**Kick-off memo: seven-axis collaborative robot arm with a sensor head**

Our machine-tending customers load and inspect parts beside their operators. Six-axis arms block the machine door with their elbow, so we will build a seven-axis collaborative arm. Volume is 200 a year.

**Work**
- Payload 14 kg, compact, at the tool face. Reach 1400 mm from shoulder centre to wrist centre.
- From upright, the shoulder bends at least 105° each way, elbow and wrist 130°. Base and tool turn at least 160° each way.
- At least 100°/s at base and shoulder, 130°/s at the elbow and 180°/s at the wrist, reached within 0.5 s under full load.
- Repeatability 0.05 mm.

**People**
- Every joint must sense contact, and must hold its load when power fails.
- The arm's state must show as light from all sides.
- The head carries a 3D camera, presence sensors, microphones and a loudspeaker.
- No cables outside the arm.

**Fitting in**
- It stands upright on a machine plate with four M8 threads on a 226 mm circle and two 6 mm pins. The base, with its sockets but without the plugs, stays within 360 x 280 mm.
- Mass at most 60 kg, so that two people with a hoist can set it.
- Tool face to ISO 9409-1-50-7-M6, with two eight-pin M8 tool sockets giving 24 V, 0.6 A.
- A separate control box supplies 48 V and EtherCAT.

**Surroundings and service**
- Indoors, with dust and occasional coolant splashes.
- Service wants to reach every joint's electronics without parting the arm's links.

---

**What the load asks of each joint**

The worst case is the arm stretched out level. I budget 53 kg: base 11, shoulder fork 8, shoulder housing 12, upper arm 9, elbow housing 5.5, forearm 4 and head 3.5 kg, with the drives they hold. The tool face lies 118 mm beyond the wrist.

- Shoulder: 9.81 x (14 x 1.518 + 3.5 x 1.4 + 4 x 1.05 + 5.5 x 0.7 + 9 x 0.35) = 366 N m.
- Elbow: 9.81 x (14 x 0.818 + 3.5 x 0.7 + 4 x 0.35) = 150 N m.
- Wrist: 14 x 9.81 x 0.118 = 16 N m, plus a little for the head.

**Decisions**

1. **Turning and bending axes alternate.** With a turning axis between shoulder and elbow, the elbow can swing aside while the tool stays still. Two 700 mm links give the reach. The last three axes meet in one point.

2. **Forks at shoulder and elbow, one cheek at the wrist.** Links set side by side are simpler. But with the upper arm 150 mm beside the shoulder, the 36 kg beyond it would add 36 x 9.81 x 0.15 = 53 N m of tilt. A fork keeps the load central, and a ball bearing on a stub axle supports the second cheek. At the wrist a second cheek would make the joint 238 mm wide; one cheek makes it about 177 mm.

3. **Hollow strain wave drives with frameless motors.** A planetary gear with 3 arcmin of play would move the tool 1.3 mm at full stretch. Strain wave gears avoid that play, and their hollow shafts take the cables. Four gear sizes serve seven axes.

   For long running I allow 16 kPa of shear at the motor's air gap and 78 % gear efficiency. Torque is 16 kPa x π x D² x L / 2 x ratio x 0.78.

   | Axes | Air gap D x L, mm | Ratio | Motor gives | Standing load | Rated / peak |
   |---|---|---|---|---|---|
   | A1, A2 | 85 x 20 | 160 | 453 N m | 0, 366 | 440 / 800 |
   | A3, A4 | 71 x 15 | 120 | 178 N m | 150 | 178 / 370 |
   | A5, A6 | 37 x 12 | 100 | 32 N m | 16 | 45 / 110 |
   | A7 | 33 x 8 | 100 | 17 N m | off-centre load only | 22 / 57 |

   Reaching 120°/s in 0.5 s takes 4.2 rad/s². With about 87 kg m² at the shoulder, 40 of it the geared-up rotor and wave generator, that asks 366 + 87 x 4.2 = 731 N m, under the 800 N m peak. The elbow asks about 150 + 20 x 5.2 = 254 of 370 N m, the wrist 16 + 1 x 7 = 23 of 110 N m.

4. **Wider bearings at A1, A3 and A5.** There a single crossed roller bearing carries the arm's whole bending moment. At the mean ring diameter, A3 sees 2 x 800 / 0.103 = 15.5 kN against a static rating of 42 kN. A1 has 48 kN and A5 24 kN, and all three keep a factor of about 2.5 or more.

5. **Two encoders and a spring-applied brake per joint.** One encoder ring sits on the motor shaft and one on the output. Their difference shows the gear's wind-up, and so the torque of a contact. The A2 brake holds 4 x 160 = 640 N m, 1.7 times its load; A4 holds 2 x 120 = 240 N m, 1.6 times.

6. **Seven hollow castings in A356, treated to T6.** Milling the upper arm from solid would start from a 605 x 240 x 135 mm block of 53 kg and could not reach all of the hollow inside. Die casting cannot use a sand core. Sand casting suits 200 a year. It asks for 5 mm walls (6 mm in the base, 4.5 mm in the head), 3 % draft and 2 mm of stock on milled faces. At the far end of the upper arm's two service windows, where the link is slimmest, the full 800 N m gives 800,000 x 48 / 0.9 million = 43 MPa. At the forearm's, the elbow's peak gives 370,000 x 40 / 0.46 million = 32 MPa. The alloy yields at about 170 MPa, but endures only about 60 MPa in fatigue, and the windows' corners raise the stress. That peak must be worked out before release, and the rims thickened if it is too high.

7. **Radial screws under a band.** At A1, A3 and A5 the drive fills its link, so no driver can reach an inner flange from the end. The neighbouring link's skirt therefore slips over a 7075 coupling disc and is held by radial countersunk screws: 20 M5, 16 M6 and 10 M5 from the base up. A two-part aluminium band covers them.

8. **One trunk inside.** Two power leads, EtherCAT, an auxiliary cable and a camera coax pass the hollow shafts as single strands. Grommets and ties end the twist of the first four before their terminals. At the forks four strands swing in a loop inside one cheek and enter by the stub axle; the coax takes the other cheek and the drive's hollow shaft. Each joint has its own drive board, so motor leads stay short.

9. **A head split by a leaning seam.** The casting holds the A6 and A7 drives. A nylon cap covers the camera, presence sensors, voice module and computer, which stand on one aluminium carrier that leads heat to the casting.

10. **Light at every joint.** Nine translucent rings sit at the seams, so some are in view from any side.

**How the pieces are made**

- Links: sand cast, then seats, cheeks and sockets milled.
- Drive housings (6061), shafts and tool hub (42CrMo4), drive hubs and coupling discs (7075): turned, drilled; shaft seats ground.
- Cheek covers, hatches and limb shells: injection moulded PC-ABS.
- Head cap and shoulder lid: sintered PA12, painted.
- Floor plate, connector plate and sensor carrier: laser-cut 5052.
- Gaskets: die-cut foam.
- Bought: motors, gear sets, bearings, brakes, encoders, seals, sockets, camera and sensor modules.

**Order of assembly**

1. Bond stators and rotors, then fit shaft, bearings, shim, rear cap and brake. Press on the motor's encoder ring while an anvil can still reach the shaft's front end.
2. Add gear, output bearing, output encoder and, except on A7, the board; bench-test the module.
3. Fit A1 into the base, then the fork.
4. Fit A2 into its housing, lower it between the cheeks, and push hub and stub axle in from outside.
5. Add the upper arm. Build elbow and forearm aside and set them in together.
6. Build the head with A6, A7 and tool barrel; bolt it to the forearm; add the carrier with A7's board, then the cap.
7. Connect the strands as each joint closes, then clip on its cheek covers. Fit the limb shells last.

**Check against the brief**

- Payload: met on paper, 366 of 440 N m at the shoulder and 150 of 178 N m at the elbow. A load centred 100 mm beyond the tool face adds 14 N m at the elbow and leaves little. The motors' heat in the closed links has yet to be worked out and tested.
- Reach: met, 1400 mm.
- Ranges: met, ±120° shoulder (105° asked), ±150° elbow and ±145° wrist (130°), ±180° base and tool (160°). The controller keeps them; there are no end stops, so a joint moved by hand with its brake open can overtwist the trunk. Before release, stops must be added, or the boards made to close the brake at the limit.
- Speed: designed for 120, 150 and 200°/s. The motors then turn at 3000 to 3333 rpm; to be tested on 48 V.
- Full speed in 0.5 s: torque suffices on paper; to be tested.
- Repeatability and contact sensing: to be tested.
- Holding without power: met on paper; brakes to be tested.
- Mass: met, 53 of 60 kg.
- Base: met, 321 x 252 mm over the sockets (360 x 280 allowed), with the given bolt circle and pins.
- Tool face, tool sockets and 24 V, 0.6 A: met, with seven M6 threads on a 50 mm circle; the two sockets share the 0.6 A.
- Supply, head sensors, hidden cables and lights: met.
- Dust and splashes: lip seals, O-rings and gaskets are in place; to be tested.
- Access to electronics: missed at A2 and A4, whose joints must be parted. Before release, the cover that carries the stub axle and the cheek round it must be changed to let these boards out, with the arm propped; whether the drive's side can hold it alone has to be worked out. This change is not in the model yet. A3 and A5 are reached through the service windows. Windows 80 and 64 mm long would do for plugging and measuring, but are 10 and 6 mm too short for the boards, which are 90 and 70 mm across. So they are 96 and 84 mm long and 50 mm wide, and the boards come out edge first; the forearm's begin 9 mm below the board, which has to stand clear of its posts. A6 and A7 are reached under the head cap. A1's connections are behind the hatches, but taking its board out means removing the floor plate, with the arm off its mount.
- 200 a year: the processes suit it.

**Weak spots still open**

- The elbow motor has no margin over its 178 N m rating. The ratings of A5 to A7 need 21 to 22 kPa, above my 16 kPa rule, though their standing loads do not. The motor makers must confirm both.
- The size 32 gear set is made to order; its maker has yet to confirm 178 N m rated and 370 N m peak.
- The head's wall thins to an estimated 2.4 to 3 mm in a small patch under the tool light ring. It is cast about 2 mm thicker, and thins when the A6 drive's bore is milled. Its strength must be worked out before release; if it is too weak, the light ring and the barrel's edge must move outward to make room for a thicker wall.

design.py (build123d, millimetres) builds the pieces and their assembly, and ends with product, the parts list, where each made piece names the folder of its shop programs. Its other words: bodies: what moves as one, the first standing still; joins: how the copies of a body hold; joints: a tree, each at 0 in the pose drawn; couples: gears, screws, belts and cables; cables: drawn only; order: each copy with the way it comes from, and how far; show: about six seconds of the product at work; stands: false if it is held, hung or bolted down; mounted: what a wall, door or bench holds; yearly: how many are made in a year; spec: the ratings, loads, sizes and flows of such a product; drives: what moves each axis; tools: tool points with their payload. Part 1 of 4:

FILE: design.py
"""Seven-axis collaborative arm with a sensor head: 1400 mm reach, 14 kg payload."""

import math
from bisect import bisect
from collections import namedtuple
from functools import cache
from itertools import accumulate
from types import SimpleNamespace as Sizes

from build123d import *


# ================================================================ axes

SHOULDER_HEIGHT, UPPER_ARM, FOREARM, TOOL_FACE = 438, 700, 700, 118
BENCH = 10  # height of the mounting face: the foot bolts reach so far below it, into the bench
POSE = (-17.5, -19, -4, 129, -18, 140, 60)  # A1 to A7, from the upright arm
TRAVEL = (180, 120, 180, 150, 180, 145, 180)  # each way from upright
SPEED = (120, 120, 150, 150, 200, 200, 200)

# Each link is drawn upright: Z along it, Y along its pitch axis, and X = 0 as its mould's parting.
BASE = Pos(0, 0, BENCH)
FORK = BASE * Rot(0, 0, POSE[0])
SHOULDER = FORK * Pos(0, 0, SHOULDER_HEIGHT) * Rot(0, POSE[1], 0)
ARM = SHOULDER * Rot(0, 0, POSE[2])
ELBOW = ARM * Pos(0, 0, UPPER_ARM) * Rot(0, POSE[3], 0)
FORE = ELBOW * Rot(0, 0, POSE[4])
HEAD = FORE * Pos(0, 0, FOREARM) * Rot(0, POSE[5], 0)
TOOL = HEAD * Rot(0, 0, POSE[6])

# ================================================================ outer sizes

WALL, STOCK, DRAFT, PRINT = 5, 2, 0.03, 30  # cast wall, machining stock, slope of the draft, length of core prints

# Rows of the links that are alike on both sides: z, half depth (x), half width (y), fullness, slope of the ridge.
FORK_ROWS = [(194, 90.5, 90.5, 2, 0), (218, 90.5, 90.5, 2, 0), (232, 90.5, 93, 2, 0.02), (248, 90.5, 105, 2.2, 0.1), (264, 89, 120, 2.6, 0.18),
             (303, 85, 130, 3.3, 0.2), (342, 86, 138, 3.7, 0.2), (385, 86, 144, 4, 0.2), (420, 85, 147, 4, 0.2), (SHOULDER_HEIGHT, 85, 147, 4, 0.2)]
ARM_ROWS = [(153, 67.5, 67.5, 2, 0), (200, 67, 67, 2, 0.02), (300, 62.5, 62, 2.1, 0.08), (400, 57.5, 58, 2.2, 0.14), (440, 56, 61, 2.3, 0.16),
            (485, 54, 73, 2.6, 0.18), (530, 55, 96, 3, 0.18), (573, 60, 120, 3.5, 0.18), (615, 64, 133, 3.8, 0.18), (670, 63, 135, 3.8, 0.18),
            (UPPER_ARM, 63, 135, 3.8, 0.18)]
# Rows of the forearm: z, half depth, y of the inner face, of the widest line and of the outer face, fullness inside and outside, slope.
FORE_ROWS = [(116, 55, -55, 0, 55, 2, 2, 0), (200, 53.5, -53, 0, 54, 2, 2, 0.02), (290, 50, -47, 2, 53, 2, 2.1, 0.04), (360, 47, -35, 11, 59, 2.1, 2.2, 0.05),
             (420, 49, -10, 32, 76, 2.4, 2.3, 0.05), (480, 55, 27, 58, 97, 3, 2.5, 0.05), (540, 61, 59, 77, 112, 4, 2.7, 0.04),
             (610, 65, 73, 87, 119, 4.5, 2.9, 0.04), (670, 64, 75, 88, 119, 4.5, 3, 0.04), (FOREARM, 64, 75, 88, 119, 4.5, 3, 0.04)]

# Roll joints: height of the drive's output face, which way it looks, the radius and width of the band, where its halves meet, and the screws of a half.
ROLL = {
    "base": Sizes(drive="40 wide", face=202, way=1, neck=90.5, band=16, split=90, band_screws=(15, 90, 165), socket=162, rim=14, rim_bore=128, web=8, radial=(5, 20, 16)),
    "arm": Sizes(drive="32 wide", face=148, way=-1, neck=66.5, band=24, split=45, band_screws=(45, 135), socket=116, rim=18, rim_bore=84, web=7, radial=(6, 16, 16)),
    "forearm": Sizes(drive="25 wide", face=111, way=-1, neck=55, band=15, split=90, band_screws=(15, 90, 165), socket=95, rim=14, rim_bore=67, web=6, radial=(5, 10, 14)),
}
SKIRT, RING_NEAR, RING_FAR = 1, 2, 11  # below the output face: the end of the turning skirt, and both edges of the light ring
BAND_T, BAND_GAP, BAND_SEAT, BAND_EDGE, BAND_SCREW = 1.52, 0.4, 1.5, 3.7, (2, 4)  # sheet, gap at each end of a half, depth of its recess, and its screws' place and size
LEDGE, LEDGE_T, SOCKET_FIT, SOCKET_PIN = 10, 5, 0.04, 5  # a socket's floor, the disc's play in it, and the dowel between them

# Pitch joints. Along the axis: the housing's side, the cheek's inner face, the cover's seam and flat.
# slot: its floor in the middle and at the mouths, and the height of its bow. cover: its lower edge, that edge's half length, and the rise of its corners.
# The web, the opening under the cover (radius, lower radius, distance)
PITCH = {
    "shoulder": Sizes(drive="40", axis=SHOULDER_HEIGHT, link="fork", root="base", roll="arm", rows=FORK_ROWS, step=10, barrel=104, side=70, ring=90, ring_top=80, ring_bore=152,
                      blend=[(55, 91), (75, 80), (95, 72), (110, 68)], gap=82, seam=115, flat=130, slot=(282, 254, 66), cover=(97, 38, 0.68),
                      web=12, opening=(58.5, 42, 46), nose=88, hub=114, hub_t=8, bolts=(6, 12, 101), pins=(6, 14), support=("6816", 80, 100, 10), axle=(5, 6, 67)),
    "elbow": Sizes(drive="32", axis=UPPER_ARM, link="upper arm", root="arm", roll="forearm", rows=ARM_ROWS, step=22, barrel=73, side=54, ring=68, ring_top=61, ring_bore=116,
                   blend=[(35, 65), (55, 58), (72, 55.5), (86, 55)], gap=63, seam=105, flat=120, slot=(525, 415, 125), cover=(119, 22, 0.7),
                   web=10, opening=(43.5, 30, 76), nose=66, hub=85, hub_t=7, bolts=(5, 12, 76), pins=(5, 12), support=("6813", 65, 85, 10), axle=(4, 6, 55)),
    "wrist": Sizes(drive="25", axis=FOREARM, link="forearm", root="forearm", step=20, side=66, ring=53, gap=75, seam=106, flat=121, cover=(72, 26, 0.7),
                   web=10, opening=(39, 27, 35), nose=54, hub=72, hub_t=5, bolts=(4, 8, 63), pins=(3, 10)),
}
FACE_GAP, SEAM_GAP, COVER_CORNER = 2, 0.4, 10  # output face to cheek, seam round a cover, radius of its corners
DECK, LIP, UNDERCUT = 4, 2.5, (1.5, 5)  # cast wall under a cover, the milled lip that its clips catch, depth and width of the groove behind it
GASKET_T, GASKET_SQUEEZED, GASKET_BAND, SEAL_RIB = 3, 2, (1, 4.1), (2.1, 3.4)  # foam; where it and the rib on it lie outside a cover's opening
PRY_SLOT, SLOT_EDGE, POCKET_EDGE = (16, 1.6, 2), 5, 3
SIDE_NOTCH, SIDE_NOTCH_AT = (8, 1.5), -44  # in both flanks of a fork's covers
COVER_WALL, MOULD_DRAFT = 2.8, 0.015

# Service covers: their seams (z on a limb; degrees from the neck on the shoulder, whose lid is so wide), and the ways that they look.
SERVICE = {
    "upper arm": Sizes(joint="elbow", seams=(255, 386), turns=(90, 270), window=(50, 96, 20), middle=320.5),  # both limbs' windows let the drive's board out, edge first
    "forearm": Sizes(joint="wrist", seams=(180, 290), turns=(0, 180), window=(50, 84, 20), middle=235),
    "shoulder": Sizes(joint="shoulder", seams=(70, 165), wide=52, turns=(180,), window=(24, 80, 11), middle=-26),
}
SHELL_T, LID_CORNER = 3, 8
SHELL_SCREW, SHELL_SUNK, SHELL_EDGE, SHELL_SPLIT = (2.5, 8), 0.4, 7, 5  # the heads lie so deep, so far from a seam, and so far from the split between two halves
TAPE_T, TAPE_GROOVE, TAPE_BAND = 2.3, 1.5, (2, 5)  # foam, the depth of its groove, and where it lies outside a window

FOOT_R, FOOT_H, FOOT_W, FOOT_BOLTS, POCKET_W, POCKET_FLOOR = 126, 4, 40, 226, 25, 20
FOOT_WASHER, FOOT_PIN = (16, 8.4, 1.6), (6, 8, 13)  # ISO 7089 M8; diameter and depth of the holes for the bench's two pins, and how far beside a bolt
BELL = [(FOOT_R, FOOT_H), (125, 30), (120, 66), (107, 104), (95, 138), (91.3, 165), (90.5, 193)]  # r, z
BOX_HALF, BOX_BACK, BOX_TOP, BOX_SCREWS, BOX_WINDOW = 52, 172, 94, (80, 56), (64, 46)
HATCH_SEAT, HATCH_TILT, HATCH_SIDES = (-89, 75), 10, (0, 90, 270)  # y and z of the seat's middle, its lean, and where the three stand
HATCH = [(70, -66, 8), (67, -15, 200), (57, 30, 200), (47, 62, 8)]  # half outline: x, y, radius
HATCH_WINDOW = [(48, -56, 8), (46, -10, 200), (31, 52, 8)]
HATCH_SCREWS, HATCH_COUNTERBORE = [(side * x, y) for side in (1, -1) for x, y in ((57, -50), (44, 35))], 6
HATCH_BOSS, HATCH_FOOT, HATCH_GRIP = 10.5, 7, 5  # a screw's boss, its foot in the gasket, and the height of the head's seat

HEAD_CURVE = [(50, 50), (55, 18), (58, -35), (56, -80), (50, -122), (44.5, -149)]  # r, z
HEAD_TOP, HEAD_EDGE, HEAD_WALL, CAP_WALL, PANE = -159, 8, 4.5, 3, 1.5
HEAD_END, HEAD_SEAM = Pos(0, 0, 38) * Rot(10, 0, 0), Pos(0, 0, -38) * Rot(160, 0, 0)  # both lean; Z looks out of the body
CAMERA_WINDOW = [(10, -137, 9.9), (10, -38, 9.9)]  # half outline: x, z, radius
LENSES, LENS_D, PANEL_DISH = (-122, -96, -70, -54), 7, 4  # z of the lenses, their openings, and the depth of a side panel's dish
SIDE_PANEL, SIDE_PANEL_AT = [(-13, -139, 7), (13, -139, 7), (22, -82, 9), (8, -60, 9), (-20, -64, 9)], 50
SLIT, SLIT_Z, SLITS_AT, TOP_SEAM = (28, 2.4), -147, (45, 135, 225, 315), 0.5
MEMBRANE, CAP_GASKET, CAP_GASKET_T, CAP_GAP = (34, 7, 0.3), (114.4, 121.2, 3), 1.5, 1  # behind a slit; the foam in the cap's seam, free and squeezed
CAP_SCREWS = ((-38, -15), (38, -15), (-113, -36), (113, -36))  # angle from the front, z
FLANGE_PILOT, FLANGE_RECESS, FLANGE_DEEP, FLANGE_CIRCLE = 63, 31.5, 6, 50  # ISO 9409-1-50-7-M6
BARREL_D, BARREL_TOP, BARREL_END, BARREL_EDGE, BARREL_WALL, BARREL_SCREWS = 90, 49, TOOL_FACE - FLANGE_DEEP, 5, 2, (3, 6, 78)
TOOL_DRIVE, TOOL_HUB_T, TOOL_HUB_RIM, NOSE_D = 103, 4.5, 7, 84
SOCKETS, SOCKET_Z, SOCKET_THREAD = (270, 330), 88, (10, 0.75)


# ================================================================ drives

# Two kits of shaft, bearings, seals, encoders and board serve the four sizes of drive. shoulders: for a ball bearing's inner and outer ring. seats: of the motor's and the output's encoder ring.
# plugs: x, y of the board's terminals and sockets; one that lies is turned so far from looking along -y. phase, core: diameters of a motor's leads and of the trunk's.
KITS = {
    "large": Sizes(name="large", shaft=30, end=29, flats=27.5, bore=25, tube=23, tube_bore=19, sleeve=17, ball=("6806", 30, 42, 7), shoulders=(33, 39), seal=(35, 42), inner_seal=30, seal_w=4,
                   hub=48, wall=4, lip=1.5, screw=3, seats=(27.4, 22), track=56, posts=80, post_thread=5, board=90, board_hole=20, phase=2.6, core=3.4,
                   plugs=Sizes(power=((-5.5, -16.5), (5.5, -16.5)), phases=((-13, 34.8), (0, 34.8), (13, 34.8)), bus_in=(-15, 0), aux_in=(16, 0), bus_on=(-15, -33, 0), aux_on=(15.5, -33, 0),
                               lights=((-26, 27, 180), (26, 27, 180)), brake=(24, 30), sensor=(-24, 30), encoder=(-30, -22))),
    "small": Sizes(name="small", shaft=20, end=19.5, flats=18.5, bore=16, tube=15, tube_bore=12, sleeve=10.5, ball=("6704", 20, 27, 4), shoulders=(22, 25), seal=(24, 30), inner_seal=21, seal_w=3,
                   hub=34, wall=3, lip=2, screw=2.5, seats=(18.4, 14), track=38, posts=56, post_thread=3.5, board=70, board_hole=12, phase=1.6, core=2.6,
                   plugs=Sizes(power=((-5.3, -12.6), (5.3, -12.6)), phases=((-10.6, 24.8), (0, 24.8), (10.6, 24.8)), bus_in=(-11, 0), aux_in=(12, 0), bus_on=(-15.5, -22, 0), aux_on=(16, -22, 0),
                               lights=((-28.5, 5, 270),), brake=(28.5, 5), sensor=(-19.5, 22), encoder=(-14, -23.6))),
}
SET_BACK, SPIGOT, NOSE, BOARD_T, BOARD_POST, TERMINAL_HOLE, FIT = 1.5, 1.5, 3, 1.6, 5, 3.2, 0.03  # pilots and sockets are held to H7/g6
REAR_CAP, CAP_SPIGOT, SHIM, END_FLOAT = 4, 2, 0.25, 0.05  # the rear cap; the shim under its lip is chosen to leave the motor's shaft so much float
ROTOR_SEAT = 6  # width of the shaft's flange that a large motor's rotor sits on
SEAL_GRIP, RING_GRIP = 0.2, 0.02  # oversize of a lip seal's rubber jacket, and of an encoder ring's seat
# Behind the brake's back: the motor ring's shoulder, both faces of its web, the output ring's shoulder, both tracks, and the read head.
ENCODER = Sizes(shoulder=-3.5, front=0.6, web=1.6, output=2.2, track=3.2, head=4)
WIDER = 8  # a roll joint's bearing stands so far before the output face of the plain drive
ROLL_END = WIDER - RING_FAR  # the link's end, from that face


def drive_sizes(**sizes):
    """A drive's sizes, with the depth of each of its faces behind the output face."""
    g = Sizes(**dict(front=0, collar=0, turn=0, active=0, rotor_share=0.18) | sizes)
    k, width = g.kit, g.kit.ball[3]
    g.gear_end = g.bearing + g.gear
    g.spline_face = g.gear_end - g.spline
    g.clamp_face = g.bearing + g.boss_t + g.clamp_t
    g.wave_face = g.gear_end - 0.5 - g.wave
    g.front_ball = g.gear_end + k.seal_w + 1
    g.stack = g.front_ball + width
    g.cap_face = g.gear_end + k.wall + g.stator + CAP_SPIGOT + 1.5
    g.cap_end = g.cap_face + REAR_CAP
    g.rear_ball = g.cap_end - k.lip - width
    g.rotor_end = g.rear_ball - 2
    g.iron = (g.rotor_end - g.active, g.rotor_end) if g.active else (g.stack, g.rotor_end - 0.5)
    g.rotor_front, g.rotor_seat = (g.iron[0], g.rotor_end - ROTOR_SEAT) if g.active else (g.stack + 1, g.stack + 1)
    g.brake_end = g.cap_end + g.brake.width
    g.shaft_end = g.brake_end + ENCODER.web
    g.head = g.brake_end + ENCODER.head
    g.tube_end = g.head + BOARD_T + 2
    g.board = g.head + BOARD_T + BOARD_POST
    g.rear_mount = g.seat is None
    g.seat = g.cap_face - 3 if g.rear_mount else g.seat
    g.register = g.case if g.rear_mount else g.od + 1
    return g


# Screw patterns are thread, count, circle; each carries the peak torque by friction. pin: the circle of the output's dowel. turn: of the rear cap and all on it.
# The two large motors are thin rings with tooth coils. active: the length of their laminations and magnets, which reach forward over the front bearing's hub.
# Grams: the output bearing's outer and inner ring, gear set, motor (rotor_share of it turns). Each brake holds one and a half times the axis' standing load, or more.
# The gear set of size 32 is made to order, with a cup between the catalogues' short and long ones
DRIVES = {
    "40": drive_sizes(name="40", kit=KITS["large"], od=135, bearing=20, inner=96, pilot=32, cup=102, boss=64, boss_t=8, clamp_t=5, gear=53, spline=17, wave=16, room=108,
                      tie=(6, 12, 120), tie_t=18, hold=(10, 8, 50), link=(8, 8, 70), pin=70, mount=(6, 12, 148), dowel=5, flange=160, flange_t=8, seat=25,
                      motor=110, air=86, rotor=74, stator=28, active=20, case=123, lead=48, ratio=160, torque=3.6, rated=440, peak=800, grams=(857, 823, 1700, 950), rotor_share=0.24,
                      brake=Sizes(d=71, width=21, disc=54, screws=(3, 3, 63), screw=20, torque=4, grams=440)),
    "32": drive_sizes(name="32", kit=KITS["large"], od=110, bearing=16, inner=78, pilot=26, cup=82, boss=52, boss_t=5, clamp_t=4, gear=32, spline=14, wave=12, room=88,
                      tie=(5, 12, 100), tie_t=15, hold=(8, 8, 40), link=(6, 8, 52), pin=57, mount=(4, 12, 118), dowel=4, flange=125, flange_t=7, seat=20,
                      motor=92, air=72, rotor=60, stator=23, active=15, case=104, lead=40, ratio=120, torque=1.9, rated=178, peak=370, grams=(444, 426, 800, 520), rotor_share=0.25,
                      brake=Sizes(d=71, width=14, disc=54, screws=(3, 3, 63), screw=14, torque=2, grams=280)),
    "25": drive_sizes(name="25", kit=KITS["small"], od=85, bearing=12, inner=58, pilot=20, cup=62, boss=40, boss_t=2, clamp_t=2, gear=17, spline=7, wave=7, room=66,
                      tie=(3, 12, 75), tie_t=10, hold=(5, 6, 30), link=(5, 6, 42), pin=42, mount=(3, 12, 92), dowel=3, flange=99, flange_t=6.5, seat=16,
                      motor=60, air=38, rotor=27, stator=19, case=72, lead=26, turn=90, ratio=100, torque=0.6, rated=45, peak=110, grams=(201, 194, 240, 230),
                      brake=Sizes(d=48, width=14, disc=34, screws=(2, 3, 42), screw=14, torque=0.6, grams=125)),
    "20": drive_sizes(name="20", kit=KITS["small"], od=70, bearing=10, inner=46, pilot=16, cup=50, boss=32, boss_t=2, clamp_t=2, gear=14, spline=6, wave=6, room=54,
                      tie=(3, 12, 62), tie_t=10, hold=(3, 12, 24), link=(4, 6, 36), pin=36, mount=(3, 6, 76), dowel=3, flange=83, flange_t=5, seat=None,
                      motor=52, air=34, rotor=25, stator=15, case=63, lead=23.2, turn=180, ratio=100, torque=0.3, rated=22, peak=57, grams=(105, 100, 130, 130),
                      brake=Sizes(d=42, width=9, disc=30, screws=(2, 3, 36), screw=8, torque=0.3, grams=58)),
}


def wide_drive(size, rings, **bearing):
    """A roll joint has one bearing for the whole arm's moment: a larger one, whose collar lies on the drive's flange. static: its load rating in kN."""
    g = DRIVES[size]
    return Sizes(**vars(g) | bearing | dict(front=WIDER, pin=bearing["link"][2], grams=rings + g.grams[2:]))


DRIVES |= {"40 wide": wide_drive("40", (1100, 1900), inner=118, collar=12, link=(8, 8, 100), static=48),
           "32 wide": wide_drive("32", (530, 1080), inner=96, collar=10, link=(6, 8, 72), static=42),
           "25 wide": wide_drive("25", (285, 550), inner=74, collar=8, link=(5, 8, 56), static=24)}
POSTS_AT, CAP_SCREWS_AT, BRAKE_SCREWS_AT, KEEPERS_AT, LIGHT_AT, LIGHT_HOLE = 90, 45, 30, 45, 255, 4
LEADS_AT = (252, 264, 276, 288)  # the winding's thermistor, and the three phases
STRIP_NEAR, STRIP_W = 1.9, 4.5  # a light strip, behind the output face
WIDE_FIT, SLIDE = 0.08, 0.2  # play of the wide registers, and of ears and covers that only slip past each other

# The trunk's strands: where each lies in a hollow shaft, seen from its board, and in the row that a tie holds.
PLUS, MINUS, BUS, AUX, COAX = range(5)
STRANDS, ROW = (234, 306, 162, 18, 90), [3.7 * n for n in (-0.5, 0.5, -1.5, 1.5)]
BUS_D, AUX_D, COAX_D = 2.8, 3, 2.5
TIE, TIE_POST, TIE_AT, ROW_OFF, DISC_POST = (3.5, 1), 30, 25.5, 5, 19  # a tie's section; its post's length, its height and the row's distance there; the post on the first disc
COUPLER = (6, 16)
BRIDGE, BRIDGE_AT = (38, 6), 26.5  # the row of transistors on the large board
FLAT_BAR, BASE_BAR, COVER_BAR, BAR_SCREWS = (38.1, 6.35), 41.5, 4.5, 24  # stock and heights of the bars that lead their heat to the floor plate or an end cover

# ================================================================ screws and holes

# Screws go in with thread locker, and the faces that they clamp with flange sealant.
# Thread: pitch, clearance hole, diameter and height of a cap screw's head.
METRIC = {2: (0.4, 2.4, 3.8, 2), 2.5: (0.45, 2.9, 4.5, 2.5), 3: (0.5, 3.4, 5.5, 3), 4: (0.7, 4.5, 7, 4), 5: (0.8, 5.5, 8.5, 5), 6: (1, 6.6, 10, 6), 8: (1.25, 9, 13, 8),
          10: (1.5, 11, 16, 10)}
LENGTHS = (4, 5, 6, 8, 10, 12, 14, 16, 18, 20, 25, 30, 35, 40, 45, 50, 55, 60, 65, 70, 75, 80)
SUNK_HEAD = 2.24  # ISO 10642, times the thread
OVER = 0.3  # a hole in a curved face is measured from so far above it

# A hole runs from its mouth along -Z. counter: diameter and depth of a counterbore; sink: diameter of a countersink.
Drilled = namedtuple("Drilled", "at d depth through tap thread ream counter sink pitch", defaults=(False, 0, 0, False, None, 0, 0))


def screw_length(m, grip, most=99):
    """The stock length that engages about 1.5 diameters, and no more than most."""
    return min((n for n in LENGTHS if 0 < n - grip <= most + 1e-6), key=lambda n: abs(n - grip - 1.6 * m))


def circle_of(count, circle, z, start=0, flip=False):
    """Places evenly round Z; flipped ones look along -Z."""
    return [Rot(0, 0, start + 360 * i / count) * Pos(circle / 2, 0, z) * Rot(180 * flip, 0, 0) for i in range(count)]


def radially(angles, r, z):
    return [Rot(0, 0, a) * Pos(r, 0, z) * Rot(0, 90, 0) for a in angles]


def clear(places, m, depth, **more):
    return [Drilled(at, METRIC[m][1], depth, True, **more) for at in places]


def tapped(places, m, engaged, through=False):
    pitch = METRIC[m][0]
    thread = engaged if through else math.ceil(2 * (engaged + 1.5 * pitch)) / 2
    depth = thread if through else math.ceil(2 * (thread + 2 * pitch)) / 2
    return [Drilled(at, round(m - pitch, 2) if m != 8 else 6.8, depth, through, m, thread, pitch=pitch) for at in places]


def reamed(places, d, depth, through=False):
    return [Drilled(at, d, depth, through, ream=True) for at in places]


def moved(at, holes):
    return [h._replace(at=at * h.at) for h in holes]


def cutter(h):
    """The room that a hole takes, with the drill's point where it is blind."""
    r = (h.tap or h.d) / 2
    if h.counter:
        side = [(h.counter[0] / 2, 0), (h.counter[0] / 2, -h.counter[1]), (r, -h.counter[1])]
    else:
        side = [(h.sink / 2, 0), (r, r - h.sink / 2)] if h.sink else [(r, 0)]
    if h.through:
        side += [(r, -h.depth), (0, -h.depth)]
    elif h.tap or h.ream:
        full, core, deep = (h.thread, h.d / 2, h.depth) if h.tap else (h.depth, r - 0.1, h.depth + 1)
        side += [(r, -full), (core, -full), (core, -deep), (0, -deep - 0.6 * core)]
    else:
        side += [(r, -h.depth), (0, -h.depth - 0.6 * r)]
    return spun((0, 0), *side).moved(h.at)


def take(*solids):
    add(list(solids), mode=Mode.SUBTRACT)


def drill(holes):
    take(*map(cutter, holes))


def threads(holes):
    return [{"male": False, "d": h.tap, "pitch": h.pitch, "from": point(h.at), "to": point(h.at, 0, 0, -h.thread)} for h in holes if h.tap]


def point(at, x=0, y=0, z=0):
    return [round(v, 3) for v in (at * Pos(x, y, z)).position]


def way(at, x=0, y=0, z=1):
    return [round(v, 6) for v in ((at * Pos(x, y, z)).position - at.position).normalized()]


# ================================================================ shapes


def block(x0, x1, y0, y1, z0, z1):
    return Solid.make_box(x1 - x0, y1 - y0, z1 - z0, Plane((x0, y0, z0)))


def rod(d, z0, z1, at=Location()):
    return Solid.make_cylinder(d / 2, abs(z1 - z0), Plane((0, 0, min(z0, z1)))).moved(at)


def tube(outside, inside, z0, z1, at=Location()):
    return spun((inside / 2, z0), (outside / 2, z0), (outside / 2, z1), (inside / 2, z1)).moved(at)


def spun(*runs):
    """A solid of revolution about Z. A run is a point (r, z), or a list of points that a smooth curve passes through."""
    runs = [[Vector(r, 0, z) for r, z in (run if isinstance(run, list) else [run])] for run in runs]
    edges = []
    for run, after in zip(runs, runs[1:] + runs[:1]):
        edges += [Edge.make_spline(run)] if len(run) > 1 else []
        edges += [Edge.make_line(run[-1], after[0])] if (run[-1] - after[0]).length > 1e-6 else []
    return Solid.revolve(Face(Wire(edges)), 360, Axis.Z)


def profile(*corners):
    """The half section of a turned piece, from corners (diameter, depth behind Z = 0, chamfer), as points (r, z)."""
    corners = [c for c, before in zip(corners, corners[-1:] + corners[:-1]) if math.dist(c[:2], before[:2]) > 1e-6]
    spots, points = [Vector(c[0] / 2, -c[1]) for c in corners], []
    for i, (c, p) in enumerate(zip(corners, spots)):
        ends = [p + (q - p).normalized() * c[2] for q in (spots[i - 1], spots[(i + 1) % len(spots)])] if len(c) > 2 else [p]
        points += [(round(e.X, 4), round(e.Y, 4)) for e in ends]
    return points


def half_section(points):
    return Face(Wire.make_polygon([(r, 0, z) for r, z in points]))


def mirrored(half):
    """A whole outline, anticlockwise, from its right half listed upward."""
    return [*half, *((-x, y, r) for x, y, r in reversed(half))]


def corner_arcs(corners, grow=0):
    """A convex outline (x, y, radius), anticlockwise, grown by so much: start, end, centre and radius of each corner."""
    spots, arcs = [Vector(x, y) for x, y, _ in corners], []
    for i, (p, (_, _, r)) in enumerate(zip(spots, corners)):
        a, b = (p - spots[i - 1]).normalized(), (spots[(i + 1) % len(spots)] - p).normalized()
        out_a, out_b, radius = Vector(a.Y, -a.X), Vector(b.Y, -b.X), r and max(r + grow, 0)
        centre = p + (out_a + out_b) * ((grow - radius) / (1 + out_a.dot(out_b)))
        arcs.append((centre + out_a * radius, centre + out_b * radius, centre, radius))
    return arcs


def outline(corners, grow=0, z=0):
    """Two corners about one centre become one arc."""
    arcs, edges = [], []
    for start, end, centre, r in corner_arcs(corners, grow):
        joined = arcs and (arcs[-1][2] - start).length < 1e-6
        arcs.append((arcs.pop()[0], start, end) if joined else (start, centre + (start + end - centre * 2).normalized() * r if r else None, end))
    for (start, middle, end), after in zip(arcs, arcs[1:] + arcs[:1]):
        edges += [] if middle is None else [Edge.make_three_point_arc(start, middle, end)]
        edges.append(Edge.make_line(end, after[0]))
    return Wire(edges).moved(Pos(0, 0, z))


def prism(corners, z0, z1, at=Location(), grow=0):
    return Solid.extrude(Face(outline(corners, grow, z0)), (0, 0, z1 - z0)).moved(at)


def tapered(corners, z0, z1, grow=0, draft=MOULD_DRAFT):
    """A prism with a mould's draft, narrower toward z1."""
    return Solid.make_loft([outline(corners, grow, z0), outline(corners, grow - draft * abs(z1 - z0), z1)], ruled=True)


def oblong(width, height, r):
    return mirrored([(width / 2, -height / 2, r), (width / 2, height / 2, r)])


def egg(big, small, apart):
    """The corners of two circles and their tangents: the big one about the origin, the small one below it."""
    slope = math.tan(math.pi / 4 + math.asin((big - small) / apart) / 2)
    first, *rest = mirrored([(small / slope, -apart - small, small), (big * slope, big, big)])
    return [*rest, first]


def meeting(shape, first, second):
    """The edges of a shape along which two bodies' faces meet."""
    return [e for e in shape.edges() if all(body.shell().distance_to(e @ 0.5) < 0.01 for body in (second, first))]


def drafted(y0, y1, z0, z1, half=140):
    """A box whose four sides lean in from the parting, X = 0."""
    rim = lambda x: Wire.make_polygon([(x, y + i * DRAFT * abs(x), z + k * DRAFT * abs(x)) for y, i, z, k in ((y0, 1, z0, 1), (y1, -1, z0, 1), (y1, -1, z1, -1), (y0, 1, z1, -1))])
    return Solid.make_loft([rim(-half), rim(0), rim(half)], ruled=True)


def roofed(at, z):
    """All beyond a face that falls from the parting to both sides."""
    return Solid.extrude(Face(Wire.make_polygon([(x, -150, z + h) for x, h in ((0, 0), (150, -150 * DRAFT), (150, 300), (-150, 300), (-150, -150 * DRAFT))])), (0, 300, 0)).moved(at)


def polar(r, angle, z):
    return r * math.cos(math.radians(angle)), r * math.sin(math.radians(angle)), z


def stations(rows, step):
    """Rows at even steps, on curves that pass through the given ones and never overshoot them."""
    spans = [b[0] - a[0] for a, b in zip(rows, rows[1:])]
    rates = [[(v - u) / h for u, v in zip(a, b)] for a, b, h in zip(rows, rows[1:], spans)]
    slopes = [rates[0], *([2 * p * q / (p + q) if p * q > 0 else 0 for p, q in zip(a, b)] for a, b in zip(rates, rates[1:])), rates[-1]]
    count, out = round(sum(spans) / step), []
    for i in range(count + 1):
        z = rows[0][0] + sum(spans) * i / count
        k = min(bisect([r[0] for r in rows], z) - 1, len(spans) - 1)
        h = spans[k]
        t = (z - rows[k][0]) / h
        out.append([(1 + 2 * t) * (1 - t) ** 2 * a + t * (1 - t) ** 2 * h * p + t * t * (3 - 2 * t) * b + t * t * (t - 1) * h * q
                    for a, b, p, q in zip(rows[k], rows[k + 1], slopes[k], slopes[k + 1])])
    return out


def flank(z, depth, y0, mid, y1, n0, n1, slope, side=1):
    """Half of a section, from the parting at y1 round to the parting at y0."""
    fine = []
    for k in range(401):
        c, s = math.cos(k * math.pi / 400), math.sin(k * math.pi / 400) * (0 < k < 400)
        n, reach = (n1, y1 - mid) if c > 0 else (n0, mid - y0)
        x = depth * s ** (2 / n)
        fine.append(Vector(side * x, mid + math.copysign((reach - slope * x) * abs(c) ** (2 / n), c), z))
    run = [0, *accumulate((b - a).length for a, b in zip(fine, fine[1:]))]
    spots = [(bisect(run, s := run[-1] * k / 20) - 1, s) for k in range(1, 20)]
    points = [fine[0], *(fine[i] + (fine[i + 1] - fine[i]) * ((s - run[i]) / (run[i + 1] - run[i])) for i, s in spots), fine[-1]]
    ways = [Vector(out * side, -slope, 0).normalized() * (run[-1] / 20) for out in (1, -1)]
    return Edge.make_spline(points, ways, parameters=list(range(21)), scale=False)


def both_sides(rows):
    return [(z, depth, -width, 0, width, n, n, slope) for z, depth, width, n, slope in rows]


def sculpted(rows, step, wall=0, round_end=-1):
    """A smooth body through the rows; the first or last one is swung about the pitch axis to close that end. With wall: the room inside it."""
    rows = stations(rows, step)
    if wall:
        near = [(rows[max(k - 1, 0)], rows[min(k + 1, len(rows) - 1)]) for k in range(len(rows))]
        thick = [[wall * math.hypot(1, (b[i] - a[i]) / (b[0] - a[0])) for i in (1, 2, 4)] for a, b in near]
        rows = [(r[0], r[1] - t[0], r[2] + t[1], r[3], r[4] - t[2], *r[5:]) for r, t in zip(rows, thick)]
    body = Solid.make_loft([Wire([flank(*r), flank(*r, -1)]) for r in rows])
    end = rows[round_end]
    half = Face(Wire([flank(*end), Edge.make_line((0, end[2], end[0]), (0, end[4], end[0]))]))
    return body.fuse(Solid.revolve(half, 180, Axis((0, 0, end[0]), (0, -1 if round_end else 1, 0))), glue=True)


def roll_face(joint):
    """A roll drive's output face, in either of the two links that meet there."""
    return Pos(0, 0, ROLL[joint].face) * Rot(0 if ROLL[joint].way > 0 else 180, 0, 0)


def roll_case(joint):
    """Where the drive behind that face is drawn from."""
    return roll_face(joint) * Pos(0, 0, -WIDER)


def pitch_face(joint, side, z=0):
    """The output face (or its mirror image) of a pitch drive: Z looks out along the axis, Y up the link."""
    return Pos(0, side * (PITCH[joint].gap - FACE_GAP), z) * Rot(90, 90 + 90 * side, 0)


def out(joint, y):
    """How far y lies beyond a pitch drive's output face."""
    return y - PITCH[joint].gap + FACE_GAP


# ================================================================ the pieces of a drive
# Each is drawn with the drive's output face at Z = 0 and its motor toward -Z.


def tie_places(g, depth):
    return circle_of(g.tie[1], g.tie[2], -depth, 180 / g.tie[1])


def tie_screw(g):
    """Depth of the head's seat, and length."""
    seat = (g.bearing if g.collar else SET_BACK) + METRIC[g.tie[0]][3] + 0.2
    return seat, screw_length(g.tie[0], g.gear_end - seat)


def hold_places(g, depth):
    return circle_of(g.hold[1], g.hold[2], -depth, 180 / g.hold[1], flip=True)


def link_places(g, z):
    return circle_of(g.link[1], g.link[2], z)


def link_dowel(g, z, flip=False):
    return circle_of(1, g.pin, z, 180 + 180 / g.link[1], flip)


def mount_places(g, depth):
    return circle_of(g.mount[1], g.mount[2], -depth)


def mount_dowel(g, depth, flip=False):
    return circle_of(1, g.mount[2], -depth, 180 / g.mount[1], flip)


def light_hole(g, depth, deep):
    """For the light strip's lead, between two of the flange's screws."""
    return [] if g.rear_mount else [Drilled(at, LIGHT_HOLE, deep, True) for at in circle_of(1, g.mount[2], -depth, LIGHT_AT)]


def mount_grip(g):
    return g.flange_t + g.collar


def mount_screw(g):
    return screw_length(g.mount[0], mount_grip(g))


def keeper_places(g, depth):
    """Three screws keep a wide bearing on its drive until the flange's screws hold both."""
    return circle_of(3, g.mount[2], -depth, KEEPERS_AT)


def cap_places(g, depth):
    return circle_of(4, (g.motor + g.case) / 2, -depth, CAP_SCREWS_AT, flip=True)


def post_places(k, depth):
    return circle_of(3, k.posts, -depth, POSTS_AT, flip=True)


def brake_places(g, depth):
    return circle_of(*g.brake.screws[1:], -depth, BRAKE_SCREWS_AT, flip=True)


def brake_grip(g):
    return g.brake.screw - 1.5 * g.brake.screws[0]


def flange_holes(g):
    """Screws and dowel of the flange by which a drive or an end cover sits in its link."""
    top = g.seat - g.flange_t
    return clear(mount_places(g, top), g.mount[0], g.flange_t) + reamed(mount_dowel(g, top), g.dowel + FIT, g.flange_t, True) + light_hole(g, top, g.flange_t)


def o_ring_groove(g):
    """Diameter, and z of both flanks."""
    return round(g.register - 2.3, 1), -g.seat - 2, -g.seat - 4


def flange_corners(g):
    """The flange, and behind it the register with its O-ring groove."""
    d, (groove, near, far) = g.register - WIDE_FIT, o_ring_groove(g)
    return [(g.flange, g.seat - g.flange_t, 0.5), (g.flange, g.seat, 0.5), (d, g.seat), (d, -near), (groove, -near), (groove, -far), (d, -far)]


def gear_housing_profile(g):
    if g.rear_mount:
        nose, top = g.room + 2.6 - FIT, g.bearing - SPIGOT
        return profile((g.room, top), (nose, top, 0.3), (nose, g.bearing), (g.od, g.bearing, 0.3), (g.od, g.spline_face, 0.3), (g.room, g.spline_face, 0.3))
    return profile((g.room, g.bearing), (g.od + 0.02, g.bearing), (g.od + 0.02, g.seat - g.flange_t, 0.4), *flange_corners(g),
                   (g.register - WIDE_FIT, g.spline_face, 0.8), (g.room, g.spline_face, 0.4))


def gear_housing_holes(g):
    """It takes either bearing: the counterbores and the three threads are for the wide one."""
    m, places, long = g.tie[0], tie_places(g, g.bearing), g.spline_face - g.bearing
    if g.rear_mount:
        return clear(places, m, long)
    return (clear(places, m, long, counter=(METRIC[m][2] + 0.5, METRIC[m][3] + 0.2)) + flange_holes(g)
            + tapped(keeper_places(g, g.seat - g.flange_t), g.mount[0], g.flange_t, True))


def make_gear_housing(g):
    with BuildPart() as housing:
        revolve(half_section(gear_housing_profile(g)), Axis.Z)
        drill(gear_housing_holes(g))
    return housing.part


def motor_housing_profile(g):
    """The rib between the shaft's seal and the front bearing takes the wave generator's pull."""
    k, front, nose, rib = g.kit, g.gear_end, g.room - FIT, g.kit.shoulders[1]
    if g.rear_mount:
        top = g.seat - g.flange_t
        outside = [(g.od, top), (g.flange, top, 0.5), (g.flange, g.seat, 0.5), (g.case - FIT, g.seat), (g.case - FIT, g.cap_face, 0.5)]
    else:
        outside = [(g.od, front + g.tie_t, 0.5), (g.case, front + g.tie_t), (g.case, g.cap_face, 0.5)]
    return profile((k.seal[1], front, 0.3), (g.room - 3, front), (g.room - 3, front - SPIGOT), (nose, front - SPIGOT, 0.3), (nose, front), (g.od, front, 0.5), *outside,
                   (g.motor, g.cap_face, 0.3), (g.motor, g.stack), (k.ball[2], g.stack, 0.3), (k.ball[2], g.front_ball), (rib, g.front_ball), (rib, front + k.seal_w), (k.seal[1], front + k.seal_w))


def winding_pocket(g):
    """Outside and inside diameter, mouth and floor of the room for the stator's front windings."""
    return g.motor - 3, g.kit.hub, -g.iron[0], -g.gear_end - g.kit.wall


def stator_pocket(g):
    """The same for the end of a large stator's seat, which runs on past the front bearing's hub."""
    return g.motor, g.kit.hub, -g.stack, -g.iron[0]


def motor_housing_holes(g):
    k, (seat, length) = g.kit, tie_screw(g)
    holes = tapped(tie_places(g, g.gear_end), g.tie[0], seat + length - g.gear_end)
    holes += tapped(cap_places(g, g.cap_face), k.screw, screw_length(k.screw, REAR_CAP) - REAR_CAP)
    return holes + (flange_holes(g) if g.rear_mount else [])


def make_motor_housing(g):
    with BuildPart() as housing:
        revolve(half_section(motor_housing_profile(g)), Axis.Z)
        if g.active:
            take(tube(*stator_pocket(g)))
        take(tube(*winding_pocket(g)))
        drill(motor_housing_holes(g))
    return housing.part


def rear_cap_profile(g):
    """Its lip takes the wave generator's push, through the shim and the rear bearing."""
    k, step, lip = g.kit, g.cap_face - CAP_SPIGOT, g.cap_end - g.kit.lip + END_FLOAT + SHIM
    hub = [(k.hub, g.rear_ball, 0.3), (k.hub, step)] if g.rear_ball < step else []
    return profile((k.ball[2], g.rear_ball, 0.3), *hub, (g.motor - FIT, step, 0.3), (g.motor - FIT, g.cap_face), (g.case - 0.5, g.cap_face, 0.3),
                   (g.case - 0.5, g.cap_end, 0.5), (k.shoulders[1], g.cap_end, 0.3), (k.shoulders[1], lip), (k.ball[2], lip))


def rear_cap_holes(g):
    k, thick = g.kit, REAR_CAP + CAP_SPIGOT
    return (clear(cap_places(g, g.cap_end), k.screw, REAR_CAP) + tapped(post_places(k, g.cap_end), k.screw, thick, True) + tapped(brake_places(g, g.cap_end), g.brake.screws[0], thick, True)
            + [Drilled(at, round(k.phase + 0.6, 1), thick, True) for angle in LEADS_AT for at in circle_of(1, 2 * g.lead, -g.cap_end, angle, flip=True)])


def make_rear_cap(g):
    with BuildPart() as cap:
        revolve(half_section(rear_cap_profile(g)), Axis.Z)
        drill(rear_cap_holes(g))
    return cap.part


def shaft_seats(g):
    """The ground seats of both bearings and of the encoder's ring: diameter, and z of both ends."""
    d = g.kit.shaft + 0.01
    return (d, -g.stack, -g.front_ball - 0.3), (d, -g.cap_end, -g.rear_ball), (g.kit.seats[0], -g.shaft_end, -g.brake_end - ENCODER.shoulder)


def motor_shaft_profile(g):
    k, front, hub = g.kit, g.wave_face + g.kit.seal_w + 0.5, g.rotor - 0.04
    (seat, _, start), _, (ring, _, stop), shoulder = *shaft_seats(g), k.shoulders[0]
    return profile((k.bore, front), (k.end, front, 0.3), (k.end, -start), (seat, -start), (seat, g.stack), (shoulder, g.stack), (shoulder, g.rotor_seat),
                   (hub, g.rotor_seat, 0.3), (hub, g.rotor_end), (g.rotor + 3, g.rotor_end), (g.rotor + 3, g.rear_ball - 1), (shoulder, g.rear_ball - 1),
                   (shoulder, g.rear_ball), (seat, g.rear_ball), (seat, g.cap_end), (k.end, g.cap_end), (k.end, -stop), (ring, -stop), (ring, g.shaft_end, 0.3), (k.bore, g.shaft_end))


def shaft_flats(g):
    """Where the two flats lie at each end: for the wave generator, and for the brake's disc."""
    return (-g.front_ball + 1, -g.wave_face - g.kit.seal_w - 0.5), (-g.shaft_end, -g.cap_end - 0.5)


def make_motor_shaft(g):
    k = g.kit
    with BuildPart() as shaft:
        revolve(half_section(motor_shaft_profile(g)), Axis.Z)
        take(*(block(k.flats / 2, k.shaft, -k.shaft, k.shaft, *span).moved(Rot(0, 0, a)) for span in shaft_flats(g) for a in (0, 180)))
    return shaft.part


def tube_seats(g):
    """The ground tube, on which the inner seal runs, and the seat of the encoder's ring: diameter, and z of both ends."""
    shoulder = -g.brake_end - ENCODER.output
    return (g.kit.tube, shoulder, -g.clamp_face), (g.kit.seats[1], -g.tube_end, shoulder)


def output_shaft_profile(g):
    """The flange presses on the flexspline's boss only, and stands back from its diaphragm."""
    k, top, face, rim, (ring, _, stop) = g.kit, g.bearing - NOSE, g.bearing + g.boss_t, g.boss + g.hold[0], tube_seats(g)[1]
    return profile((k.tube_bore, top, 0.3), (g.pilot - FIT, top, 0.4), (g.pilot - FIT, face), (g.boss, face), (g.boss + 1, face + 0.5), (rim, face + 0.5, 0.3), (rim, g.clamp_face, 0.3),
                   (k.tube, g.clamp_face), (k.tube, -stop), (ring, -stop), (ring, g.tube_end, 0.3), (k.tube_bore, g.tube_end, 0.3))


def output_shaft_holes(g):
    return clear([at * Rot(180, 0, 0) for at in hold_places(g, g.bearing + g.boss_t)], g.hold[0], g.clamp_t)


def make_output_shaft(g):
    """Clamps the flexspline to the output bearing, and carries the output's encoder ring to the rear."""
    with BuildPart() as shaft:
        revolve(half_section(output_shaft_profile(g)), Axis.Z)
        drill(output_shaft_holes(g))
    return shaft.part


def board_holes(k):
    return clear(circle_of(3, k.posts, BOARD_T, -POSTS_AT), k.screw, BOARD_T)


def make_drive_board(k):
    """The bare board; its top looks away from the motor."""
    with BuildPart() as board:
        with BuildSketch():
            Circle(k.board / 2)
            Circle(k.board_hole / 2, mode=Mode.SUBTRACT)
        extrude(amount=BOARD_T)
        drill(board_holes(k) + [Drilled(Pos(x, y, BOARD_T), TERMINAL_HOLE, BOARD_T, True) for x, y in k.plugs.power + k.plugs.phases])
    return board.part


def bar_places(z, flip=False):
    return circle_of(2, BAR_SCREWS, z, flip=flip)


def bar_holes():
    return tapped(bar_places(0, flip=True), 3, 5)


def make_cooling_bar(high):
    """Stands over a board's transistors; the tall one is screwed to the floor plate."""
    with BuildPart() as bar:
        Box(*FLAT_BAR, high, align=(Align.CENTER, Align.CENTER, Align.MIN))
        if high == BASE_BAR:
            drill(bar_holes())
    return bar.part


# ---------------------------------------------------------------- bought parts of a drive


def plain(*corners, holes=()):
    with BuildPart() as part:
        revolve(half_section(profile(*corners)), Axis.Z)
        if holes:
            drill(holes)
    return part.part


def plain_ring(outside, inside, front, rear, holes=()):
    return plain((inside, front), (outside, front), (outside, rear), (inside, rear), holes=holes)


def seal_section(g):
    """Outside diameter and width of the output bearing's lip seal."""
    return (g.inner + 8, 4) if g.kit.name == "large" else (g.inner + 6, 3)


def make_outer_ring(g):
    (seal, width), front, bore = seal_section(g), SET_BACK - g.front, g.inner + 0.2
    if g.collar:
        top, flange, rear = g.seat - mount_grip(g), g.seat - g.flange_t, g.bearing - 0.2
        holes = clear(mount_places(g, top) + keeper_places(g, top), g.mount[0], g.collar) + light_hole(g, top, g.collar)
        back = [(g.od, top), (g.flange, top, 0.5), (g.flange, flange, 0.5), (g.od, flange), (g.od, rear, 0.4), (bore, rear)]
    else:
        m, recess, floor = g.tie[0], g.room + 2.6, g.bearing - SPIGOT - 0.1
        holes = clear(tie_places(g, front), m, g.bearing - front, counter=(METRIC[m][2] + 0.5, tie_screw(g)[0] - front))
        back = [(g.od, g.bearing, 0.4), (recess, g.bearing, 0.4), (recess, floor), (bore, floor)]
    return plain((seal, front), (g.od, front, 0.4), *back, (bore, front + width), (seal, front + width), holes=holes)


def inner_ring_holes(g):
    width = g.front + g.bearing
    return (tapped(link_places(g, g.front), g.link[0], width, True) + tapped(hold_places(g, g.bearing), g.hold[0], width, True)
            + reamed(link_dowel(g, g.front), g.dowel + FIT, 7.5))


def make_inner_ring(g):
    """The wide one stands back from the gear's housing."""
    rear = [(g.inner, g.bearing - 1, 0.5), (g.boss + 4, g.bearing - 1), (g.boss + 4, g.bearing)] if g.collar else [(g.inner, g.bearing, 0.5)]
    return plain((g.pilot, -g.front, 0.4), (g.inner, -g.front, 0.5), *rear, (g.pilot, g.bearing, 0.4), holes=inner_ring_holes(g))


def make_lip_seal(outside, inside, front, width):
    lip = inside + (outside - inside) / 2
    return plain((inside, front), (outside, front), (outside, front + width), (lip, front + width), (lip, front + width / 2), (inside, front + 0.8))

def make_flexspline(g):
    floor, mouth = g.bearing + g.boss_t, g.gear_end - 0.5
    return plain((g.pilot, g.bearing), (g.boss, g.bearing), (g.boss, floor - 0.8), (g.cup, floor - 0.8, 0.4), (g.cup, mouth), (g.cup - 1.6, mouth), (g.cup - 1.6, floor),
                 (g.pilot, floor, 0.4), holes=clear(hold_places(g, floor), g.hold[0], g.boss_t))


def make_circular_spline(g):
    bore, nose, recess = g.cup + 0.2, g.spline_face - SPIGOT, g.gear_end - SPIGOT - 0.1
    return plain((bore, nose), (g.room - FIT, nose, 0.3), (g.room - FIT, g.spline_face), (g.od, g.spline_face, 0.4), (g.od, g.gear_end, 0.4), (g.room, g.gear_end, 0.4),
                 (g.room, recess), (bore, recess), holes=clear(tie_places(g, g.spline_face), g.tie[0], g.spline))


def flatted(k, z0, z1, play):
    return rod(k.end + play, z0, z1) & block(-(k.flats + 0.06) / 2, (k.flats + 0.06) / 2, -k.shaft, k.shaft, z0, z1)


def make_wave_generator(g):
    """The cam with its thin ball bearing. Its hub butts on the motor's front bearing; one seal runs on the hub, and one sits in its face."""
    k, front, rear, end = g.kit, g.wave_face, g.gear_end - 0.5, g.front_ball
    floor, race, plug = front + k.seal_w, g.cup - 1.8, 0.76 * g.cup
    with BuildPart() as wave:
        revolve(half_section(profile((0, floor), (k.inner_seal, floor), (k.inner_seal, front, 0.3), (plug, front), (plug + 1, front + 1), (race - 4, front + 1), (race - 3, front),
                                     (race, front, 0.3), (race, rear, 0.3), (race - 3, rear), (race - 4, rear - 1), (plug + 1, rear - 1), (plug, rear), (k.seal[0], rear),
                                     (k.seal[0], end - 1.2, 0.4), (k.shoulders[0], end - 1.2), (k.shoulders[0], end), (k.end + 0.04, end, 0.3), (k.end + 0.04, end - 1.5), (0, end - 1.5))), Axis.Z)
        take(flatted(k, 1.5 - end, -floor, 0.04))
    return wave.part


def make_stator(g):
    front, rear, (stack, stack_end) = g.gear_end + g.kit.wall + 1, g.cap_face - CAP_SPIGOT - 0.5, g.iron
    return plain((g.air + 2, front, 1), (g.motor - 4, front, 1), (g.motor - 4, stack), (g.motor - 0.04, stack, 0.4), (g.motor - 0.04, stack_end), (g.motor - 4, stack_end),
                 (g.motor - 4, rear, 1), (g.air + 2, rear, 1), (g.air + 2, stack_end), (g.air, stack_end), (g.air, stack), (g.air + 2, stack))


def make_rotor(g):
    return plain((g.rotor, g.rotor_front), (g.air - 1, g.rotor_front), (g.air - 1, g.rotor_end), (g.rotor, g.rotor_end, 0.4))


def make_ball_ring(ball, outer):
    """The balls are one band on the inner ring, which runs in the outer ring's groove"""
    _, bore, outside, width = ball
    split, track = (round(bore + share * (outside - bore), 1) for share in (0.3, 0.7))
    band = lambda play: [(split + 2 * play, 0), (split + 2 * play, width / 4 - play), (track + 2 * play, width / 4 - play),
                         (track + 2 * play, 3 * width / 4 + play), (split + 2 * play, 3 * width / 4 + play), (split + 2 * play, width)]
    if outer:
        return plain((outside, 0, 0.3), *band(0.1), (outside, width, 0.3))
    return plain((bore, 0, 0.3), *band(0), (bore, width, 0.3))


def make_brake(g):
    """Spring-applied: the coil lifts the armature off the disc."""
    b, m, bore = g.brake, g.brake.screws[0], g.kit.end + 4
    holes = clear(brake_places(g, b.width), m, b.width, counter=(METRIC[m][2] + 0.4, b.width - brake_grip(g)))
    return plain((bore, 0), (b.d, 0, 0.4), (b.d, b.width, 0.4), (bore, b.width), (bore, 4.2), (b.disc + 1, 4.2), (b.disc + 1, 1.8), (bore, 1.8), holes=holes)


def make_brake_disc(g):
    hub, d = g.kit.end + 3, g.brake.disc
    with BuildPart() as disc:
        revolve(half_section(profile((0, 1), (hub, 1), (hub, 2), (d, 2), (d, 4), (hub, 4), (hub, 5), (0, 5))), Axis.Z)
        take(flatted(g.kit, -5, -1, 0.04))
    return disc.part


def make_motor_ring(k):
    """A track on a dished hub, pressed up to the shaft's shoulder; a puller takes it off."""
    e, bore, hub = ENCODER, k.seats[0] - RING_GRIP, k.seats[0] + 3
    return plain((bore, e.shoulder, 0.2), (hub, e.shoulder), (hub, e.front), (k.track, e.front), (k.track, e.track), (k.track - 10, e.track), (k.track - 10, e.web), (bore, e.web))


def make_output_ring(k):
    """Its hub reaches through the read head."""
    e, bore, hub, end = ENCODER, k.seats[1] - RING_GRIP, k.seats[1] + 3, ENCODER.head + BOARD_T + 2
    return plain((bore, e.output, 0.2), (k.track - 12, e.output), (k.track - 12, e.track), (hub, e.track), (hub, end), (bore, end))


def make_read_head(k):
    """Its coils read each track all round, so a ring that the load moves off centre gives no false angle; three ears reach the standoffs."""
    with BuildPart() as head:
        with BuildSketch(Plane.XY.offset(-BOARD_T)):
            Circle(k.track / 2 + 2)
            with PolarLocations(k.posts / 2 - 6, 3, POSTS_AT):
                SlotCenterToCenter(12, 2 * k.screw + 0.6)
            Circle(k.seats[1] / 2 + 2.5, mode=Mode.SUBTRACT)
        extrude(amount=BOARD_T)
        drill(clear(post_places(k, BOARD_T), k.screw, BOARD_T))
    return head.part


def across_flats(m):
    return 5.5 if m == 3 else 4.5


def make_standoff(m, length, male):
    with BuildPart() as post:
        with BuildSketch():
            RegularPolygon(across_flats(m) / 2, 6, major_radius=False, rotation=30)
        extrude(amount=length)
        add(rod(m, -male, 0))
        take(rod(m, length - min(length - 0.6, 7), length))
    return post.part


def make_o_ring(bore, cord):
    with BuildPart() as ring:
        Torus((bore + cord) / 2, cord / 2)
    return ring.part


def make_cable_bush(hole, bore):
    d = hole - 0.06
    return plain((bore, 7), (d, 7, 0.3), (d, 0), (hole + 4, 0), (hole + 4, -1.5), (bore, -1.5, 1))


def strand_d(k, strand):
    return (k.core, k.core, BUS_D, AUX_D, COAX_D)[strand]


def lie(k, strand):
    """A strand's place in the hollow shaft."""
    return polar(0.3 * k.sleeve, STRANDS[strand], 0)[:2]


def inlet(k, strand):
    """The terminal or upright socket that a strand comes in by."""
    return (*k.plugs.power, k.plugs.bus_in, k.plugs.aux_in)[strand]


def make_grommet(k, hole, deep, spots):
    """Slit to each of its holes, and squeezed onto the strands by the bore that it sits in."""
    d = hole + SEAL_GRIP
    return plain((0, deep), (d, deep, 0.5), (d, 0), (hole + 2, 0), (hole + 2, -1.5, 0.5), (0, -1.5),
                 holes=[Drilled(Pos(*spot, 1.5), strand_d(k, strand), deep + 1.5, True) for strand, spot in enumerate(spots)])


def make_cable_tie(corners):
    with BuildPart() as tie:
        add(prism(corners, 0, TIE[0], grow=TIE[1]))
        take(prism(corners, 0, TIE[0]))
    return tie.part


def make_lead_seal():
    """Lines and closes the hole for a light's three wires."""
    return plain((1.8, 0), (LIGHT_HOLE + 0.4, 0), (LIGHT_HOLE + 0.4, 14, 0.3), (1.8, 14))


def make_dowel(d, length):
    """ISO 2338 m6."""
    return plain((0, 0), (d + 0.01, 0, 0.4), (d + 0.01, -length, 0.4), (0, -length))


def make_screw(standard, m, length):
    pitch, _, head, high = METRIC[m]
    top = {"ISO4762": [(m, 0), (head, 0), (head, -high, 0.1 * m), (0, -high)],
           "ISO10642": [(m, 0.62 * m), (SUNK_HEAD * m, 0), (0, 0)]}[standard]
    with BuildPart() as screw:
        revolve(half_section(profile((0, length), (m, length, 0.6 * pitch), *top)), Axis.Z)
        with BuildSketch(Plane.XY.offset(-top[-1][1])):
            RegularPolygon((0.3 if standard == "ISO10642" else 0.4) * m, 6, major_radius=False)
        extrude(amount=-0.5 * m, mode=Mode.SUBTRACT)
    return screw.part


# ================================================================ between the drives and the links


def spigot_corners(g, bore):
    """The spigot that centres a piece in the output bearing."""
    return [(bore, NOSE, 0.3), (g.pilot - FIT, NOSE, 0.4), (g.pilot - FIT, 0)]


def coupling_profile(joint):
    j = ROLL[joint]
    g, d = DRIVES[j.drive], j.socket - SOCKET_FIT
    return profile(*spigot_corners(g, g.kit.tube_bore), (d, 0, 0.5), (d, -j.rim, 0.8), (j.rim_bore, -j.rim, 0.5), (j.rim_bore, -j.web), (g.kit.tube_bore, -j.web, 1))


def radial_places(joint, r):
    j = ROLL[joint]
    return radially([360 * (i + 0.5) / j.radial[1] for i in range(j.radial[1])], r, (j.rim - SKIRT) / 2)


def socket_pin(joint, z, flip=False):
    """The dowel that lets a link onto its disc in one way only."""
    return circle_of(1, ROLL[joint].socket - LEDGE, ROLL[joint].rim + z, flip=flip)


def disc_post():
    return Pos(0, DISC_POST, ROLL["base"].web)


def coupling_holes(joint):
    j = ROLL[joint]
    g = DRIVES[j.drive]
    return (clear(link_places(g, j.web), g.link[0], j.web) + reamed(link_dowel(g, j.web), g.dowel + FIT, j.web, True) + reamed(socket_pin(joint, 0), SOCKET_PIN + FIT, 5)
            + tapped(radial_places(joint, j.socket / 2), j.radial[0], j.socket / 2 - sunk_screw(joint) + j.radial[2])
            + (tapped([disc_post()], g.kit.screw, j.web, True) if joint == "base" else []))


def make_coupling_disc(joint):
    """Bolted to a roll drive's output."""
    with BuildPart() as disc:
        revolve(half_section(coupling_profile(joint)), Axis.Z)
        drill(coupling_holes(joint))
    return disc.part


HUB_FLOOR, HUB_ROOM = 5, 1.6


def hub_profile(joint):
    j = PITCH[joint]
    g, web = DRIVES[j.drive], FACE_GAP + j.web
    top, mouth = web + j.hub_t, g.link[2] - 2.4 * g.link[0]
    return profile(*spigot_corners(g, g.kit.tube_bore), (j.nose - FIT, 0, 1), (j.nose - FIT, -web), (j.hub, -web, 0.5), (j.hub, -top, 0.5), (round(mouth), -top, 1),
                   (round(mouth), -HUB_FLOOR), (g.kit.tube_bore, -HUB_FLOOR, 1))


def hub_pins(joint, z):
    """Two dowels between the hub's bolts."""
    _, count, circle = PITCH[joint].bolts
    return circle_of(2, circle, z, 180 / count)


def hub_holes(joint):
    j = PITCH[joint]
    g, top = DRIVES[j.drive], FACE_GAP + j.web + j.hub_t
    return (clear(link_places(g, top), g.link[0], top) + clear(circle_of(*j.bolts[1:], top), j.bolts[0], j.hub_t)
            + reamed(hub_pins(joint, top), j.pins[0] + FIT, j.hub_t, True) + reamed(link_dowel(g, 0, flip=True), g.dowel + FIT, 6))


def make_drive_hub(joint):
    """Goes in through the cheek and joins it to a pitch drive's output."""
    with BuildPart() as hub:
        revolve(half_section(hub_profile(joint)), Axis.Z)
        drill(hub_holes(joint))
    return hub.part


END_COVER_WEB, AXLE_BORE, AXLE_FLOAT = 6, 42, 0.5


def end_cover_profile(joint):
    j = PITCH[joint]
    g, web = DRIVES[j.drive], END_COVER_WEB
    return profile((AXLE_BORE + 5, 0, 0.4), (g.od, 0, 0.5), (g.od, g.seat - g.flange_t), *flange_corners(g), (g.register - WIDE_FIT, g.seat + 6, 0.8),
                   (g.od - 7, g.seat + 6, 0.5), (g.od - 7, web), (AXLE_BORE + 5, web, 0.4))


def end_cover_holes(joint):
    j = PITCH[joint]
    g = DRIVES[j.drive]
    top = g.seat - g.flange_t
    return clear(mount_places(g, top), g.mount[0], g.flange_t) + light_hole(g, top, g.flange_t) + tapped(circle_of(*j.axle[1:], 0), j.axle[0], END_COVER_WEB, True)


def make_end_cover(joint):
    """Closes the housing over the drive's board and carries the stub axle."""
    with BuildPart() as cover:
        revolve(half_section(end_cover_profile(joint)), Axis.Z)
        drill(end_cover_holes(joint))
    return cover.part


AXLE_COLLAR, AXLE_SEAT, AXLE_END = 13, 14.5, 16


def axle_profile(joint):
    j = PITCH[joint]
    seat, nose = j.support[1] - FIT, AXLE_BORE + 5 - AXLE_FLOAT
    return profile((AXLE_BORE, 3, 0.5), (nose, 3, 0.4), (nose, 0), (seat, 0, 0.8), (seat, -AXLE_COLLAR), (j.support[1] + 4, -AXLE_COLLAR, 0.3),
                   (j.support[1] + 4, -AXLE_END, 0.5), (AXLE_BORE, -AXLE_END, 1))


def axle_holes(joint):
    j = PITCH[joint]
    return clear(circle_of(*j.axle[1:], AXLE_END), j.axle[0], AXLE_END, counter=(METRIC[j.axle[0]][2] + 0.5, AXLE_END - AXLE_SEAT))


def make_stub_axle(joint):
    """Carries the second cheek's bearing and the cables."""
    with BuildPart() as axle:
        revolve(half_section(axle_profile(joint)), Axis.Z)
        drill(axle_holes(joint))
    return axle.part
